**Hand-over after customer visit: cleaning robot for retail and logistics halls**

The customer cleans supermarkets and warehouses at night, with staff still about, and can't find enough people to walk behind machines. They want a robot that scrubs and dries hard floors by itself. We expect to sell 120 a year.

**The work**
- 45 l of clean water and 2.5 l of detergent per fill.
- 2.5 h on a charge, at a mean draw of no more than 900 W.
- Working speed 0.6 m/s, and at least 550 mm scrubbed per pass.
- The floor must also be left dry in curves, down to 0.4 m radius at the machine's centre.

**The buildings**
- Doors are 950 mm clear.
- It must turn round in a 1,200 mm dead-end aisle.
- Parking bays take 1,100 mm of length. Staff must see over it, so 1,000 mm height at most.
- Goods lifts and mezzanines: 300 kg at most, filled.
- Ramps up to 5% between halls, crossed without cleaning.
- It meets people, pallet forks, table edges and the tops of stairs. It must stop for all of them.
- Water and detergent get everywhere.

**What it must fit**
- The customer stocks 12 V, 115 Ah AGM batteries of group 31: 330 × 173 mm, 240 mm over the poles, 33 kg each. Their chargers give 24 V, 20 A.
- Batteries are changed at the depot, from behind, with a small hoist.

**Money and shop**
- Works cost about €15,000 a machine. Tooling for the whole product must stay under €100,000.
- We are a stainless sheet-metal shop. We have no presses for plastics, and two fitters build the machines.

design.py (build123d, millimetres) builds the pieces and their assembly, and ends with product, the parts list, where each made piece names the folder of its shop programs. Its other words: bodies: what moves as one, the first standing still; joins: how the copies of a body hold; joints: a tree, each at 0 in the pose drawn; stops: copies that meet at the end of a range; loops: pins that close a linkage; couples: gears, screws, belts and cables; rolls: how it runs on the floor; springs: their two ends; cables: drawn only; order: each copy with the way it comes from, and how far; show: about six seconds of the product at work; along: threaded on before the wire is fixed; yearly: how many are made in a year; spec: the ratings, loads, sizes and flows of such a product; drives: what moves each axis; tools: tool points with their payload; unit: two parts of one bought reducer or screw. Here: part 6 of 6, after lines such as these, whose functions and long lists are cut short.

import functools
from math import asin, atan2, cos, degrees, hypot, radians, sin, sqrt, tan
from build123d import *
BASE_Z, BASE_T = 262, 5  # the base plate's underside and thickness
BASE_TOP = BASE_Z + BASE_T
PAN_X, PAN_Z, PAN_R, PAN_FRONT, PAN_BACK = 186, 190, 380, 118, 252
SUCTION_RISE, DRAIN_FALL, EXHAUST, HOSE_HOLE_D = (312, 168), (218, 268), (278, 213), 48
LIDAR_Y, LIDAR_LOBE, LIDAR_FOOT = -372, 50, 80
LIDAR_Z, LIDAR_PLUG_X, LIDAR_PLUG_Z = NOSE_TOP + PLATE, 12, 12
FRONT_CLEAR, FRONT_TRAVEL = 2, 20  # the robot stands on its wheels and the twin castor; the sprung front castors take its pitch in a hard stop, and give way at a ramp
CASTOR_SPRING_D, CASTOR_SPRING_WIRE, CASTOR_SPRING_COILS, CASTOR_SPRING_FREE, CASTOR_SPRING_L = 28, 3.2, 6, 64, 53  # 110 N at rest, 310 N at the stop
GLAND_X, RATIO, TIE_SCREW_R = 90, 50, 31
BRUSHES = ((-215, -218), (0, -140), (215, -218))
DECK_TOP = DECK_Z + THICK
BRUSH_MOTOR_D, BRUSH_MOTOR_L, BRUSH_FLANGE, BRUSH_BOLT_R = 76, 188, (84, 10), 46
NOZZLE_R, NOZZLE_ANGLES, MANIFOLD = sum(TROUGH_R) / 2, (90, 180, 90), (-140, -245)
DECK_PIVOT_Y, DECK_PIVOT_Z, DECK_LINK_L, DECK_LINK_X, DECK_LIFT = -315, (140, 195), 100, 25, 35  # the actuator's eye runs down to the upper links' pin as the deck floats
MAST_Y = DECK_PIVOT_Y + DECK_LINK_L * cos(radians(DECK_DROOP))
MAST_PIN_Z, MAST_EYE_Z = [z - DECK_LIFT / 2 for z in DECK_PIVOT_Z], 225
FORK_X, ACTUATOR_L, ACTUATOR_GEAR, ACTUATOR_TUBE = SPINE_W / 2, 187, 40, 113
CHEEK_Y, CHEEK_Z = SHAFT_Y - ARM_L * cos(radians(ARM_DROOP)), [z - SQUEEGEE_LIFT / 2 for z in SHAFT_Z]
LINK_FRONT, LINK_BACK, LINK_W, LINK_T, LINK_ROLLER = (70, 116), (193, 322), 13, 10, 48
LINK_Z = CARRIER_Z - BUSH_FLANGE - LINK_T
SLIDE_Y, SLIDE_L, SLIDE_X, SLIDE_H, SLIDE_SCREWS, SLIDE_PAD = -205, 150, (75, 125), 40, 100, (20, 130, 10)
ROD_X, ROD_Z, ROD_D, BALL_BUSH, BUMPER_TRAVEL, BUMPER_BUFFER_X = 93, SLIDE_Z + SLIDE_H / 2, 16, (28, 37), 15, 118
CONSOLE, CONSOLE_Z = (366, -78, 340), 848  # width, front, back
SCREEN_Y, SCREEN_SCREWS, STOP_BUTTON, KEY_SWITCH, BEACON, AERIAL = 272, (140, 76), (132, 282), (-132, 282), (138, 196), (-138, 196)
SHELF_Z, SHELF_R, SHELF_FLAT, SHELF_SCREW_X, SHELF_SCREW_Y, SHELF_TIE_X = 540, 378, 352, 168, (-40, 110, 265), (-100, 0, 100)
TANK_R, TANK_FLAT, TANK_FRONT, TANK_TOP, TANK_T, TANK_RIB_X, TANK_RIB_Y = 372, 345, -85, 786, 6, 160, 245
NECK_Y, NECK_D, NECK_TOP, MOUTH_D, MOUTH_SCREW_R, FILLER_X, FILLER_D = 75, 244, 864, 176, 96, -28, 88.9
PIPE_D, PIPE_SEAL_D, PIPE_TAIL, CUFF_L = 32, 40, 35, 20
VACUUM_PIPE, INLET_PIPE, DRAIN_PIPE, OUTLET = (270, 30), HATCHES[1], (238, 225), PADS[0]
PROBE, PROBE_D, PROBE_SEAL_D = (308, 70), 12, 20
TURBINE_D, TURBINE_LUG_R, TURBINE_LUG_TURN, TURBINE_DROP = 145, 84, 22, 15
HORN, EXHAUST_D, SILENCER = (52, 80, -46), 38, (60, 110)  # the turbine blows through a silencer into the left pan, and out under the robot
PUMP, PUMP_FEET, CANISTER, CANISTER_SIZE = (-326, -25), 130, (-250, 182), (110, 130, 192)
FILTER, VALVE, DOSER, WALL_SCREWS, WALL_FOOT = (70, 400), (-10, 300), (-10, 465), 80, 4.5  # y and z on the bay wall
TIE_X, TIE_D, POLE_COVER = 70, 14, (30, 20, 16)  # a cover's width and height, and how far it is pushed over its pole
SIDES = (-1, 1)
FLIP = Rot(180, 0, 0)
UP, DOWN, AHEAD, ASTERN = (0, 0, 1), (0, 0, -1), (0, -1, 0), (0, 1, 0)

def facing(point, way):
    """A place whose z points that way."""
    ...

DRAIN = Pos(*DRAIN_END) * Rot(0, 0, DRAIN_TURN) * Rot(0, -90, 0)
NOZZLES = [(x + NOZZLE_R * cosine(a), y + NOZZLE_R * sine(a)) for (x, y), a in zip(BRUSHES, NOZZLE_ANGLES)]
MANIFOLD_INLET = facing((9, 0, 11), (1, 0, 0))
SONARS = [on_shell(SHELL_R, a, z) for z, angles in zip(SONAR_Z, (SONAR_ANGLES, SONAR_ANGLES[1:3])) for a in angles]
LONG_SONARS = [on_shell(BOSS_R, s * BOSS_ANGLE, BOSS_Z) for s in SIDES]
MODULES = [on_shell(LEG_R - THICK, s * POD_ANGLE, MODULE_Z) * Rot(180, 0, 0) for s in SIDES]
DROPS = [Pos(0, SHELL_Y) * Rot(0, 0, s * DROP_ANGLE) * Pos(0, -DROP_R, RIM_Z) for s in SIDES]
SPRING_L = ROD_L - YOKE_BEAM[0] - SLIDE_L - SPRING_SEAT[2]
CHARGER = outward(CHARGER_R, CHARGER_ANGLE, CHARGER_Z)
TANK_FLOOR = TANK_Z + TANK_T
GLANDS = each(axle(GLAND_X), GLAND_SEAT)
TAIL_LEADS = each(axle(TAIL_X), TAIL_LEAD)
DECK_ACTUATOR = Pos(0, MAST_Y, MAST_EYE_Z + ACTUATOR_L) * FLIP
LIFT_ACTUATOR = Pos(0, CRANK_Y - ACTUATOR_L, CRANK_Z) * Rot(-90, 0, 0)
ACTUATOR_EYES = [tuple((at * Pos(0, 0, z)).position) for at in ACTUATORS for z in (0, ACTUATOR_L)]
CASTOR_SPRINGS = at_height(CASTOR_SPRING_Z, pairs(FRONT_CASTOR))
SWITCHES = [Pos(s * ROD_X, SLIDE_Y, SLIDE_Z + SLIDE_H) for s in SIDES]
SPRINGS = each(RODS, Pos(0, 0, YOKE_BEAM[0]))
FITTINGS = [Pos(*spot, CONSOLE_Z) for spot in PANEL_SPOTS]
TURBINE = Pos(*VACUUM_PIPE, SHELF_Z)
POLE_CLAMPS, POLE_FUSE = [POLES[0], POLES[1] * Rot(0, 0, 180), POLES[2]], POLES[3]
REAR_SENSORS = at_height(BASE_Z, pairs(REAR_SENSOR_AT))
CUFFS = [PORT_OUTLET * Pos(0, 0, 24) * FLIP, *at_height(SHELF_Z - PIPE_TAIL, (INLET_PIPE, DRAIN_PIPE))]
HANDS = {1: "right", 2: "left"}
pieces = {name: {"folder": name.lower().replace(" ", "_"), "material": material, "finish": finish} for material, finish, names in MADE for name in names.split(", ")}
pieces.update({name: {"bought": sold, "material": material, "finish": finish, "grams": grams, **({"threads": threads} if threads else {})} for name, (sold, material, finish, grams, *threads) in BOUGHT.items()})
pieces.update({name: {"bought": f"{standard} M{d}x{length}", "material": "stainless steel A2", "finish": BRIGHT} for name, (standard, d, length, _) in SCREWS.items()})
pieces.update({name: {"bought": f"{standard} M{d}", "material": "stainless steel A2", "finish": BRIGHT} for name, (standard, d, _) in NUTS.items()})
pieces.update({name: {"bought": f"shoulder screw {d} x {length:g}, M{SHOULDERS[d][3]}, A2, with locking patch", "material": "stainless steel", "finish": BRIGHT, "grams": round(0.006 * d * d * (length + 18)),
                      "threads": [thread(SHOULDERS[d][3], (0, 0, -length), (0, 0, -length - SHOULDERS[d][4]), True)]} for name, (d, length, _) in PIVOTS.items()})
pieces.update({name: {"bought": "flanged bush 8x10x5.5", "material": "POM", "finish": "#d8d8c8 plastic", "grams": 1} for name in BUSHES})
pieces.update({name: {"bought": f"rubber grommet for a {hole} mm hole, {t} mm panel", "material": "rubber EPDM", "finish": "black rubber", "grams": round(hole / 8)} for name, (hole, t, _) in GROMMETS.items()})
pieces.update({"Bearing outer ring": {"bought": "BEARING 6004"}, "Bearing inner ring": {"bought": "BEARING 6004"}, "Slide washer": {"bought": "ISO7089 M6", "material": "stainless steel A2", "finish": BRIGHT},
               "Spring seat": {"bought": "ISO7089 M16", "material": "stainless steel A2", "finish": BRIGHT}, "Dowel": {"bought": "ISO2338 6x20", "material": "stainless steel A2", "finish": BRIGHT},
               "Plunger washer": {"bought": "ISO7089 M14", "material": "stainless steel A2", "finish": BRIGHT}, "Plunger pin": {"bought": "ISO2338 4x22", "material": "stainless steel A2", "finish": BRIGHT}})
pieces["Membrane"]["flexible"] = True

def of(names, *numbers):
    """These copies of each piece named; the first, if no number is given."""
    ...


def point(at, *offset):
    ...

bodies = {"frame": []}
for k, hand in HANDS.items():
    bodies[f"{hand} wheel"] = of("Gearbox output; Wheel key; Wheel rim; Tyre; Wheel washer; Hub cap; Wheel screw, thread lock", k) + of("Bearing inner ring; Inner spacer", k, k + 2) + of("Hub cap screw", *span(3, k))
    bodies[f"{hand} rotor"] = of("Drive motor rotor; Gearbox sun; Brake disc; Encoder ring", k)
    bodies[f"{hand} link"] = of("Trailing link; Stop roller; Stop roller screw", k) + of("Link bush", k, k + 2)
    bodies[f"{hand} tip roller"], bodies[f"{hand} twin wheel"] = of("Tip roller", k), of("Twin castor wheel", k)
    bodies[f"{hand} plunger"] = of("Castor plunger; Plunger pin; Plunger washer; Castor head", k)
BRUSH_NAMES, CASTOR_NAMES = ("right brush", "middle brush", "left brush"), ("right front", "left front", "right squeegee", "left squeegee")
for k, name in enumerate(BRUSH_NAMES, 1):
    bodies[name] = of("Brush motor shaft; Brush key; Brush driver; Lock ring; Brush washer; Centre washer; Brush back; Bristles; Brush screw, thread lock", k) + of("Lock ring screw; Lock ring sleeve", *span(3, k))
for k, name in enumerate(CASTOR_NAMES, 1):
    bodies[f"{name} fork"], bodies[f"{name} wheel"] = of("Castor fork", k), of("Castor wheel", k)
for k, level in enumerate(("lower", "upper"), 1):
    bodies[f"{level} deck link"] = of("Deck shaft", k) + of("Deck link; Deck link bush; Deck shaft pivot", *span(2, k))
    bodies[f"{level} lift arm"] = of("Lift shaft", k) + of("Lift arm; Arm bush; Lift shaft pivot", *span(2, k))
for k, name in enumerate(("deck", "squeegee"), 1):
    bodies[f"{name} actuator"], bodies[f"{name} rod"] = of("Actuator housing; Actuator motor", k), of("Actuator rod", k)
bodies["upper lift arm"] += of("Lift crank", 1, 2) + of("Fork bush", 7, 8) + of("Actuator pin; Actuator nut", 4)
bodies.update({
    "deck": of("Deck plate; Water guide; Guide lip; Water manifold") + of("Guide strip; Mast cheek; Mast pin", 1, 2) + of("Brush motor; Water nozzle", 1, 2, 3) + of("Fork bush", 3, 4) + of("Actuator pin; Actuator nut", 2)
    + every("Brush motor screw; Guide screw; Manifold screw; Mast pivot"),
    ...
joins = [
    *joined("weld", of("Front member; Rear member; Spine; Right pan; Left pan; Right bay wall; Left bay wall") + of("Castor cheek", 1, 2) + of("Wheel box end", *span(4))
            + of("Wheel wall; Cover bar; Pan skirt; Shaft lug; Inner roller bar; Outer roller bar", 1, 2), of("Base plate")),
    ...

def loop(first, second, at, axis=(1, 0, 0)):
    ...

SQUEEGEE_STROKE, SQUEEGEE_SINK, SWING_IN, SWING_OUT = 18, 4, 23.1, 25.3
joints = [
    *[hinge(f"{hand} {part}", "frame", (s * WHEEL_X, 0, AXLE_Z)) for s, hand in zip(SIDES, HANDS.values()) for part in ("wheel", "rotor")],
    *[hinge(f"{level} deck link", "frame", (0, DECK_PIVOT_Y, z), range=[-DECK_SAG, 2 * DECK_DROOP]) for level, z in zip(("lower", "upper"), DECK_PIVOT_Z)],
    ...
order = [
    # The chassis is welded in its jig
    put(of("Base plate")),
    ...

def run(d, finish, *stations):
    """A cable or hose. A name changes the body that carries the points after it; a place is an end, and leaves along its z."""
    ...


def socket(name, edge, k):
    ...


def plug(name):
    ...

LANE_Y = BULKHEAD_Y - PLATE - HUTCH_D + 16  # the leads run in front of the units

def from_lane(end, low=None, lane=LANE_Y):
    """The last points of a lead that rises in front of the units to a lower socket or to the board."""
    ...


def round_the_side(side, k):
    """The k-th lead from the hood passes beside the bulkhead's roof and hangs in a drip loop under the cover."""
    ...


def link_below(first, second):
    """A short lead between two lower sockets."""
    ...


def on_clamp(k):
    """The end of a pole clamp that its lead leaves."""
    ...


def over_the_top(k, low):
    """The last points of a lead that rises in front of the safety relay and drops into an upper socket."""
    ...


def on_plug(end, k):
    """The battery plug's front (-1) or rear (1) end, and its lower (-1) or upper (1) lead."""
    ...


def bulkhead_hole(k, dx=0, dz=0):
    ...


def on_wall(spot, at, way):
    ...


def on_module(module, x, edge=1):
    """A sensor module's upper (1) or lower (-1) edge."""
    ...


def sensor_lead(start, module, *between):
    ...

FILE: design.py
def beside(sonar, side):
    """A low head's lead leaves by its flank, and stays under the scanner's plane."""
    return sonar * facing((side * 10.5, 0, -22), (side, 0, 0))


LEAD, POWER, WATER, HOSE = "black rubber", "red rubber", "clear", "#202020 rubber"
WATER_HOSE_D, NOZZLE_HOSE_D, DOSING_HOSE_D = 14, 9, 6  # soft PVC with bores of 10, 6 and 4
TRACTION, BRUSH_BOX, COMPUTER, CONTACTOR, RELAY, FUSES, SAFETY = "Traction controller", "Brush controller", "Navigation computer", "Main contactor", "Turbine relay", "Fuse holder", "Safety relay"
PUMP_AT = Pos(*PUMP, BASE_TOP)

# Rails. The two batteries in series give 24 V (21 to 29 V); the chassis is not a conductor.
#   Main, 125 A fuse on the plus pole: single cores of 25 mm2 through the battery plug to the fuse box, and from there through the main contactor to the box's switched bar. 56 A rated, 110 A for seconds.
#   Switched bar: traction controller, 2 x 25 A peak, fused at 60, two cores of 10 mm2. Brush controller, 3 x 15 A peak, fused at 50, two cores of 10 mm2. Turbine relay, 15 A, fused at 20, 2 x 2.5 mm2.
#   Live bar: logic, fused at 10, 2 x 1.5 mm2, to the machine board and key switch, then the computer (1.3 A) and the safety relay. The board makes 3.3 V for itself.
#     The safety relay takes +24 V from the board's stop plug and 0 V by its own lead of 1.5 mm2 from the minus bar; that lead returns the contactor's coil and the sensors that the relay feeds.
#     Charge, 20 A, fused at 30, 2 x 4 mm2; the socket's pilot contacts open the safety relay. Brake release, 0.8 A, fused at 3.
#   Lifts and water, 5.5 A peak: the board's own rail, which it gets through a contact of the safety relay.
# Drivers and inputs.
#   Drive motors: the traction controller, a motor cable each. Brakes (0.4 A) and encoders (5 V): the same controller, a signal cable each.
#   Brush motors: the brush controller. Turbine: its relay, whose coil the board switches.
#   Lift actuators (2 A) with their potentiometers: the board's two bridges. Pump (0.9 A), valve (0.25 A), doser (0.2 A) and beacon: its low-side switches. Level probe and dry-run switch: its inputs.
#   Ultrasonic and drop sensors: the two sensor modules, which hang on the board's CAN bus with the controllers and the computer. Scanner, screen and aerial: the computer.
#   Stop button: the safety relay drops the contactor and the rail for lifts and water. That cuts all seven drives and the turbine, and the brakes close.
#   Scanner, bumper switches, rear sensors and the sensor modules' safe outputs: the safety relay, and from it the traction controller's safe inputs.
#     The scanner's warning field (1 m), or an echo within 0.6 m from any ultrasonic head, low, middle or high, holds the robot to 0.1 m/s, from which it stops in 7 mm, within the bumper's stroke.
#     The stop field (0.25 m), a drop sensor or the bumper stops it and bars forward travel.
#     In all these stops the traction controller slows the drives at 1.2 m/s2 at most, and closes the brakes only once the robot stands.
#     Travel astern and turning on the spot are barred unless both rear sensors see floor, and nothing on it, for 0.3 m behind the squeegee.
#     So it backs off only then: 50 mm at most, at 0.1 m/s, along its own track. Otherwise it stands and calls the operator.
#   Brake release button: while it is held, it feeds both brakes from the live bar through the controller's release terminals, and the robot can be pushed with the key off or the stop button down.
# Cable ties, and the clips on the hoses' barbs, aren't drawn
cables = [
    # Main and branches
    run(11, POWER, on_clamp(0), on_clamp(1)),
    run(11, POWER, POLE_FUSE * facing((POLE_COVER[0] / 2, 40, 10), (1, 0, 0)), (185, 322, 508), (203, 320, 468), on_plug(1, 1)),
    run(11, LEAD, on_clamp(2), (102, 200, 521), (96, 290, 520), (122, 350, 520), (180, 361, 503), (202, 346, 442), on_plug(1, -1)),
    run(11, POWER, on_plug(-1, 1), (203, 70, 425), (214, -30, 385), *bulkhead_hole(1, -16, 12), (182, -146, 377), (95, -141, 380), (47, -124, 402), socket(FUSES, -1, 6)),
    run(11, LEAD, on_plug(-1, -1), (207, 95, 385), (230, 58, 330), (238, 10, 322), (236, -45, 368), *bulkhead_hole(1, 0, 14), (190, -155, 378), (90, -153, 372), (31, -128, 396), socket(FUSES, -1, 5)),
    run(11, POWER, socket(FUSES, 1, 0), socket(CONTACTOR, -1, 0)), run(11, POWER, socket(CONTACTOR, -1, 2), socket(FUSES, 1, 1)),
    run(7.5, POWER, *link_below(socket(FUSES, -1, 1), socket(TRACTION, -1, 5))), run(7.5, LEAD, *link_below(socket(FUSES, -1, 0), socket(TRACTION, -1, 6))),
    run(7.5, POWER, *link_below(socket(FUSES, -1, 7), socket(BRUSH_BOX, -1, 1))), run(7.5, LEAD, *link_below(socket(FUSES, -1, 8), socket(BRUSH_BOX, -1, 0))),
    run(8, LEAD, socket(FUSES, 1, 3), socket(RELAY, -1, 1)),
    run(8, LEAD, facing((VACUUM_PIPE[0], VACUUM_PIPE[1] - 16, SHELF_Z - TURBINE_DROP - 158), AHEAD), *bulkhead_hole(1, 17, 0), (205, -166, 368), (120, -164, 400), (82, -168, 455), (76, -151, 501), (75, -124, 518), socket(RELAY, -1, 2)),
    run(7, LEAD, socket(FUSES, 1, 2), (16, -130, 540), (-5, -160, 575), (-32, -145, 603), plug("supply")),
    run(10, LEAD, CHARGER * Pos(0, -3) * FLIP, (-78, 384, 586), (-100, 371, 582), (-152, 359, 553), (-199, 310, 514), (-208, 200, 522), (-232, 100, 522), (-262, 10, 490), (-258, -45, 410), *bulkhead_hole(0, -14, 14), (-205, -160, 375), (-95, -152, 378), (-31, -128, 396), socket(FUSES, -1, 3)),
    run(3, LEAD, CHARGER * Pos(0, 6) * FLIP, (-55, 388, 596), (60, 382, 596), (230, 312, 596), (340, 180, 596), (362, 40, 596), (352, -90, 570), (335, -128, 480), (300, -160, 405), *from_lane(socket(SAFETY, -1, 7), 450)),
    # Bus and safety
    run(4, LEAD, socket(FUSES, -1, 4), (2, -124, 425), (18, -152, 420), (75, LANE_Y - 4, 470), *over_the_top(0, 580)),  # the safety relay's 0 V
    *[run(4, LEAD, at * Pos(0, 0, BASE_T + 2), (s * 246, 299, 287), (s * 314, 250, 290), *between, *over_the_top(k, 500)) for s, k, at, between in zip(SIDES, (3, 4), REAR_SENSORS, (
        [(-345, 160, 305), (-345, 60, 365), (-300, -30, 390), (-245, -62, 372), *bulkhead_hole(0, 6, 2), (-205, -170, 368), (-100, -170, 362), (20, -170, 366), (160, -172, 412)],
        [(350, 165, 300), (345, 50, 310), (285, -40, 338), *bulkhead_hole(1, 14, -15), (252, -150, 375), (250, LANE_Y + 6, 440)]))],
    run(5, LEAD, plug("bus"), (-25, -138, 600), (-65, -160, 575), (-102, -138, 562), socket(COMPUTER, -1, 4)),
    run(5, LEAD, socket(COMPUTER, -1, 1), socket(TRACTION, 1, 1)),
    run(5, LEAD, socket(TRACTION, 1, 2), (-141, -133, 571), (-105, -158, 550), (0, -156, 530), (130, -150, 565), (176, -130, 580), socket(BRUSH_BOX, 1, 0)),
    run(4, LEAD, socket(TRACTION, 1, 0), (-215, -135, 568), (-175, -152, 553), (-100, -150, 522), (0, -147, 520), (110, -147, 545), (146, -125, 592), socket(SAFETY, -1, 1)),
    run(4, LEAD, socket(SAFETY, -1, 2), (160, -130, 590), (110, -160, 555), (10, -165, 510), (-34, -138, 511), socket(CONTACTOR, -1, 1)),
    run(7, LEAD, socket(SAFETY, -1, 0), (135, -122, 586), (124, -146, 564), (101, -160, 578), (92, -140, 601), plug("stop")),
    run(3, LEAD, plug("turbine"), (22, -132, 680), (36, -148, 600), (42, -148, 535), (45, -130, 520), socket(RELAY, -1, 0)),
    # Traction
    run(8, LEAD, GLANDS[0] * facing((0, -22, 10), AHEAD), (-94, -56, 143), (-120, -15, 185), (-205, 10, 205), (-228, 20, BASE_Z), (-228, 16, 325), (-222, -35, 352), *bulkhead_hole(0, 16, -8), (-208, -138, 390), socket(TRACTION, -1, 2)),
    run(8, LEAD, GLANDS[1] * facing((0, -22, 10), AHEAD), (94, 56, 143), (120, 15, 185), (190, 0, 205), (204, -5, BASE_Z), (208, -35, 335), *bulkhead_hole(1, -14, -12), (180, -133, 353), (0, -122, 356), (-115, -128, 358), (-162, -119, 395),
        socket(TRACTION, -1, 4)),
    *[run(6, LEAD, at * Pos(0, 0, 6), (s * 40, 0, 188), (s * 75, 0, 207), *rest) for s, at, rest in zip(SIDES, TAIL_LEADS, (
        [(-215, 2, 222), (-240, 18, BASE_Z), (-240, 14, 325), (-238, -35, 346), *bulkhead_hole(0, 2, -18), (-224, -146, 385), socket(TRACTION, -1, 1)],
        [(195, 10, 222), (216, 6, BASE_Z), (220, -30, 328), *bulkhead_hole(1, -2, -20), (190, -143, 344), (0, -130, 346), (-125, -134, 346), (-178, -121, 392), socket(TRACTION, -1, 3)]))],
    # Deck and lifts
    *[run(7, LEAD, "deck", facing((x, y, DECK_TOP + BRUSH_MOTOR_L + 12), UP), *slack, socket(BRUSH_BOX, -1, k))
      for (x, y), k, slack in zip(BRUSHES, (2, 3, 4), ([(-205, -205, 310), (-150, -178, 342), "frame", (0, -178, 348), (140, -178, 350), (182, -172, 395), (185, -130, 418)],
                                                       [(15, -146, 305), (70, -166, 332), "frame", (170, -168, 334), (208, -180, 375), (208, -135, 415)],
                                                       [(222, -222, 305), (245, -225, 345), "frame", (236, -185, 392), (231, -135, 415)]))],
    run(5, LEAD, "deck actuator", DECK_ACTUATOR * facing((-100, -18, ACTUATOR_GEAR), AHEAD), "frame", (-85, -172, 385), (-10, LANE_Y, 430), *from_lane(plug("deck lift"))),
    run(5, LEAD, "squeegee actuator", LIFT_ACTUATOR * facing((-122, 0, ACTUATOR_GEAR), (-1, 0, 0)), "frame", (-150, 84, 184), (-205, 60, 235), (-232, 55, BASE_TOP + 10), (-254, 22, 335), (-252, -40, 352), *bulkhead_hole(0, -14, -13), (-215, -168, 358), (-110, -166, 395), (-25, -165, 440),
        *from_lane(plug("squeegee lift"), lane=LANE_Y - 6)),
    # Water and air. The suction hose slides in its window and grommet, and its bows give the 70 mm that the full swing takes
    run(PIPE_D, HOSE, "squeegee", CUFFS[0] * Pos(0, 0, -CUFF_L) * FLIP, (102, 372, 99), "frame", (140, 280, 163), (139, 222, 169), (146, 193, 203), (PAN_X, 172, 234), (232, 143, 223), (281, 147, 214), (309, 165, 243),
        (311, 166, 290), (290, 128, 355), (257, 130, 425), CUFFS[1] * Pos(0, 0, -CUFF_L) * FLIP),
    run(PIPE_D, HOSE, CUFFS[2] * Pos(0, 0, -CUFF_L) * FLIP, (232, 248, 390), (221, 266, 310), (217, 268, BASE_Z), (180, 296, 222), DRAIN * Pos(0, 0, -72) * FLIP),
    run(EXHAUST_D + 4, HOSE, TURBINE * facing(HORN, ASTERN), (312, 178, 478), facing((*EXHAUST, BASE_TOP + SILENCER[1] + 20), UP)),
    run(WATER_HOSE_D, WATER, facing((*OUTLET, SHELF_Z - 34), DOWN), on_wall(FILTER, (0, 29, 30), ASTERN)),
    run(WATER_HOSE_D, WATER, on_wall(FILTER, (0, 0, 64), UP), (-301, 89, 396), (-331, 112, 351), (-341, 82, 307), PUMP_AT * facing((-14, 69, 34), ASTERN)),
    run(WATER_HOSE_D, WATER, PUMP_AT * facing((14, 69, 34), ASTERN), (-297, 85, 300), (-255, 100, 300), (-218, 76, 300), on_wall(VALVE, (-33, 0, 17), (-1, 0, 0))),
    run(WATER_HOSE_D, WATER, on_wall(VALVE, (33, 0, 17), (1, 0, 0)), *bulkhead_hole(2), (-195, -148, 283), (-150, -166, 214), "deck", (-69, -186, 161), (-48, -220, 112), (-78, -242, 83),
        Pos(*MANIFOLD, DECK_TOP) * MANIFOLD_INLET * Pos(0, 0, 16)),
    *[run(NOZZLE_HOSE_D, WATER, "deck", facing((MANIFOLD[0], MANIFOLD[1] + y, DECK_TOP + 32), UP), *between, facing((*nozzle, DECK_TOP + 22), UP))
      for y, nozzle, between in ((0, NOZZLES[0], [(-148, -215, 150), (-185, -168, 145)]), (12, NOZZLES[1], [(-127, -210, 138), (-78, -155, 129)]), (-12, NOZZLES[2], [(-118, -249, 138), (-60, -196, 128), (0, -189, 135), (160, -165, 135)]))],
    run(DOSING_HOSE_D, WATER, facing((CANISTER[0], CANISTER[1] + 30, BASE_TOP + CANISTER_SIZE[2] + 18), UP), (-266, 185, 507), (-289, 90, 470), (-288, 54, 430), (-264, 4, 398), on_wall(DOSER, (-7, -37, 52), AHEAD)),
    run(DOSING_HOSE_D, WATER, on_wall(DOSER, (7, -37, 52), AHEAD), on_wall(VALVE, (0, 29, 17), ASTERN)),
    *[run(4, LEAD, start, *between, *bulkhead_hole(0, dx, dz), (-200, -150 - k * 5, 388 + 5 * k), (-60, -160, 410 + 6 * k), *from_lane(plug(name))) for k, (name, dx, dz, start, between) in enumerate((
        ("pump", -20, 0, PUMP_AT * facing((0, -35, 53), UP), [(-310, -58, 352), (-270, -66, 364)]), ("valve", -4, -2, on_wall(VALVE, (0, 0, 62), UP), [(-272, -22, 318), (-246, -55, 358)]),
        ("doser", 14, 12, on_wall(DOSER, (14, 0, 25), (1, 0, 0)), [(-217, -52, 445), (-220, -62, 395)]), ("low level", 3, 14, on_wall(FILTER, (18, 0, 25), (1, 0, 0)), [(-219, 5, 396), (-228, -50, 382)])))],
    # Hood
    run(6, LEAD, FITTINGS[0] * facing((0, -9, -38), AHEAD), (145, 235, 802), (162, 150, 800), (170, -30, 798), *round_the_side(1, 2), *from_lane(socket(SAFETY, -1, 6), 450)),
    run(4, LEAD, FITTINGS[2] * Pos(0, 0, -18) * FLIP, (139, 170, 806), (142, 50, 803), (155, -60, 798), *round_the_side(1, 0), (190, LANE_Y - 6, 436), (40, LANE_Y - 6, 480), *from_lane(plug("beacon"), lane=LANE_Y - 3)),
    run(4, LEAD, facing((PROBE[0] - 11, PROBE[1], TANK_TOP + 8), (-1, 0, 0)), (253, 69.5, 797), (200, 58, 797), (184, 5, 795), (194, -58, 794), *round_the_side(1, 1), (190, LANE_Y - 6, 428), (60, LANE_Y - 2, 465), *from_lane(plug("high level"), lane=LANE_Y + 8)),
    run(5, LEAD, FITTINGS[1] * facing((0, -9, -38), AHEAD), (-145, 240, 798), (-176, 180, 795), (-190, -20, 795), *round_the_side(-1, 4), (-200, LANE_Y - 6, 410), (-70, LANE_Y - 6, 470), *from_lane(plug("key"), 540, LANE_Y - 4)),
    run(5, LEAD, FITTINGS[3] * Pos(0, 0, -18) * FLIP, (-147, 168, 806), (-166, 50, 803), (-176, -35, 798), *round_the_side(-1, 3), *from_lane(socket(COMPUTER, -1, 0), 460)),
    run(6, LEAD, facing((0, SCREEN_Y, CONSOLE_Z - 14), DOWN), (-30, 255, 803), (-105, 175, 794), (-140, 60, 796), (-150, -55, 797), *round_the_side(-1, 0), (-205, LANE_Y + 8, 442), *from_lane(socket(COMPUTER, -1, 2), 485)),
    *[run(4, LEAD, FITTINGS[4] * Pos(dx, 0, -26) * FLIP, (dx - 112, 192, 803), (dx - 152, 60, 806), (dx - 163, -45, 799), *round_the_side(-1, k), *rest) for dx, k, rest in (
        (3, 1, [(-200, LANE_Y, 424), (-70, -140, 405), (-34, -120, 418), socket(FUSES, -1, 2)]), (-3, 2, [(-252, -140, 408), (-236, -120, 420), socket(TRACTION, -1, 0)]))],
    # Nose and bumper
    *[run(6, LEAD, facing((s * LIDAR_PLUG_X, LIDAR_Y + 38, LIDAR_Z + LIDAR_PLUG_Z), ASTERN), (s * 10, -308, 122), (s * 9, -293, 148), (s * 9, -293, 250), (s * 30, -278, 295), (s * 52, -245, 322), (s * 64, -192, 338), (s * 110, LANE_Y - 6, 415), *from_lane(end, 480))
      for s, end in zip(SIDES, (socket(COMPUTER, -1, 3), socket(SAFETY, -1, 3)))],
    *[run(3, LEAD, at * facing((0, SLIDE_L / 2 - 25, 3.5), AHEAD), (s * ROD_X, -180, 322), (s * 86, -192, 345), *between, *from_lane(socket(SAFETY, -1, k), 470))
      for s, k, at, between in zip(SIDES, (4, 5), SWITCHES, ([(-50, -184, 385), (120, -182, 405)], [(120, -180, 390)]))],
    *[cable for s, k, name, module, drop, (outer, inner), high, boss in zip(SIDES, (1, 2), ("right sensors", "left sensors"), MODULES, DROPS, (SONARS[:2], SONARS[3:1:-1]), SONARS[4:], LONG_SONARS) for cable in (
        run(5, LEAD, "bumper", on_module(module, 0), (s * 296, -288, 230), (s * 285, -255, 330), "frame", (s * 230, -205, 410), (s * 150, LANE_Y - 6, 438), *from_lane(plug(name), 480, LANE_Y - 4)),
        run(4, LEAD, "bumper", on_module(module, s * 12), (s * 304, -280, 230), (s * 294, -248, 330), "frame", (s * 240, -206, 400), (s * 150 + 20, LANE_Y - 10, 426), *[(120, LANE_Y - 8, 440)] * (s < 0), *over_the_top(k, 500)),
        sensor_lead(beside(outer, -s), on_module(module, s * 12, -1), (s * 338, -264, 106), (s * 316, -286, 108)),
        sensor_lead(beside(inner, s), on_module(module, -s * 12, -1), (s * 175, -405, 108), (s * 255, -352, 102), (s * 288, -316, 108)),
        sensor_lead(high * Pos(0, 0, -30) * FLIP, on_module(module, -s * 13), (s * 92, -400, 632), (s * 170, -372, 590), (s * 215, -325, 470), (s * 255, -303, 350), (s * 280, -298, 250)),
        sensor_lead(boss * Pos(0, 0, -42) * FLIP, on_module(module, -s * 7), (s * 238, -335, 405), (s * 262, -300, 350), (s * 285, -292, 250)),
        sensor_lead(drop * facing((0, 4.5, -8), ASTERN), on_module(module, 0, -1), (s * 297, -314, 70), (s * 297, -308, 90)))],
]

product = {
    "name": "Floor scrubber robot",
    "yearly": 120,
    "pieces": pieces,
    "bodies": bodies,
    "joins": joins,
    "joints": joints,
    # Weight keeps each rod's pin at the end of its slot, as in a bore; on the floor it floats in the slot
    "loops": [loop("upper deck link", "deck", (0, MAST_Y, MAST_PIN_Z[1])), loop("deck rod", "deck", ACTUATOR_EYES[1]), loop("lower lift arm", "carrier", (0, CHEEK_Y, CHEEK_Z[0])),
              loop("squeegee rod", "upper lift arm", ACTUATOR_EYES[3]), loop("left link", "squeegee", (*LINK_BACK, LINK_Z), UP)],
    "stops": [{"joint": "bumper", "at": 0, "between": ["Rod washer-1", "Slide block-1"]}, {"joint": "bumper", "at": BUMPER_TRAVEL, "between": ["Yoke beam-1", "Bumper buffer-1"]},
              {"joint": "swing", "at": SWING_OUT, "between": ["Stop roller-1", "Outer buffer-1"]}, {"joint": "swing", "at": -SWING_IN, "between": ["Stop roller-2", "Outer buffer-2"]},
              *[{"joint": f"{hand} plunger", "at": at, "between": between} for k, hand in HANDS.items()
                for at, between in ((0, of("Plunger pin", k) + of(f"{hand.capitalize()} wing")), (FRONT_TRAVEL, of("Castor head; Plunger bush", k)))]],
    "springs": [{"copy": f"Bumper spring-{k}", "from": ["bumper", point(at)], "to": ["frame", point(at, 0, 0, SPRING_L)]} for k, at in enumerate(SPRINGS, 1)]
    + [{"copy": f"Castor spring-{k}", "from": [f"{HANDS[k]} plunger", point(at)], "to": ["frame", point(at, 0, 0, CASTOR_SPRING_L)]} for k, at in enumerate(CASTOR_SPRINGS, 1)],
    "couples": [{"follows": f"{hand} rotor", "drive": f"{hand} wheel", "ratio": RATIO, "between": of("Gearbox sun; Gearbox output", k), "unit": True} for k, hand in HANDS.items()],
    "drives": [*[{"joint": f"{hand} wheel", "by": of("Drive motor case; Drive motor rotor", k), "rated": 22, "peak": 50, "speed": 300, "brake": True} for k, hand in HANDS.items()],
               *[{"joint": name, "by": of("Brush motor; Brush motor shaft", k), "rated": 4.5, "peak": 10, "speed": 1500} for k, name in enumerate(BRUSH_NAMES, 1)],
               *[{"joint": f"{name} lift", "by": of("Actuator housing; Actuator rod", k), "rated": 750, "peak": 750, "speed": 10, "brake": True} for k, name in enumerate(("deck", "squeegee"), 1)]],  # their screws lock themselves
    "tools": [{"on": "Tank-1", "at": [-48, 124, TANK_FLOOR + 110], "payload_kg": 48}],  # the middle of 45 l of clean water; the detergent is counted with it
    "rolls": {"along": list(AHEAD), "wheels": [[f"{hand} wheel", f"Tyre-{k}"] for k, hand in HANDS.items()]},
    "cables": cables,
    "order": order,
    "show": [{"move": {"deck lift": DECK_LIFT, "squeegee lift": SQUEEGEE_STROKE}, "seconds": 1},
             {"move": {"roll": 150}, "seconds": 0.8},
             {"move": {"deck lift": 0, "squeegee lift": 0}, "seconds": 1},
             {"move": {"roll": 750, "swing": 12, **{name: -1080 for name in BRUSH_NAMES}}, "seconds": 2, "steady": True},
             {"move": {"roll": 1200, "swing": -12, **{name: -1800 for name in BRUSH_NAMES}}, "seconds": 1.5, "steady": True}],
    "spec": {"size": [850, 960, 900], "grams": 212000, "volts": 24, "watts": 900, "run_hours": 2.5,  # dry; 260 kg with water and detergent
             "flows": [{"of": "water", "bar": 0, "in": [FILLER_X, NECK_Y, NECK_TOP - 10], "out": [*OUTLET, SHELF_Z - 30], "bore": 6},
                       {"of": "air", "bar": 0, "in": [*INLET_PIPE, SHELF_Z - PIPE_TAIL + 5], "out": [*VACUUM_PIPE, SHELF_Z - PIPE_TAIL + 5], "bore": 6}]},
}
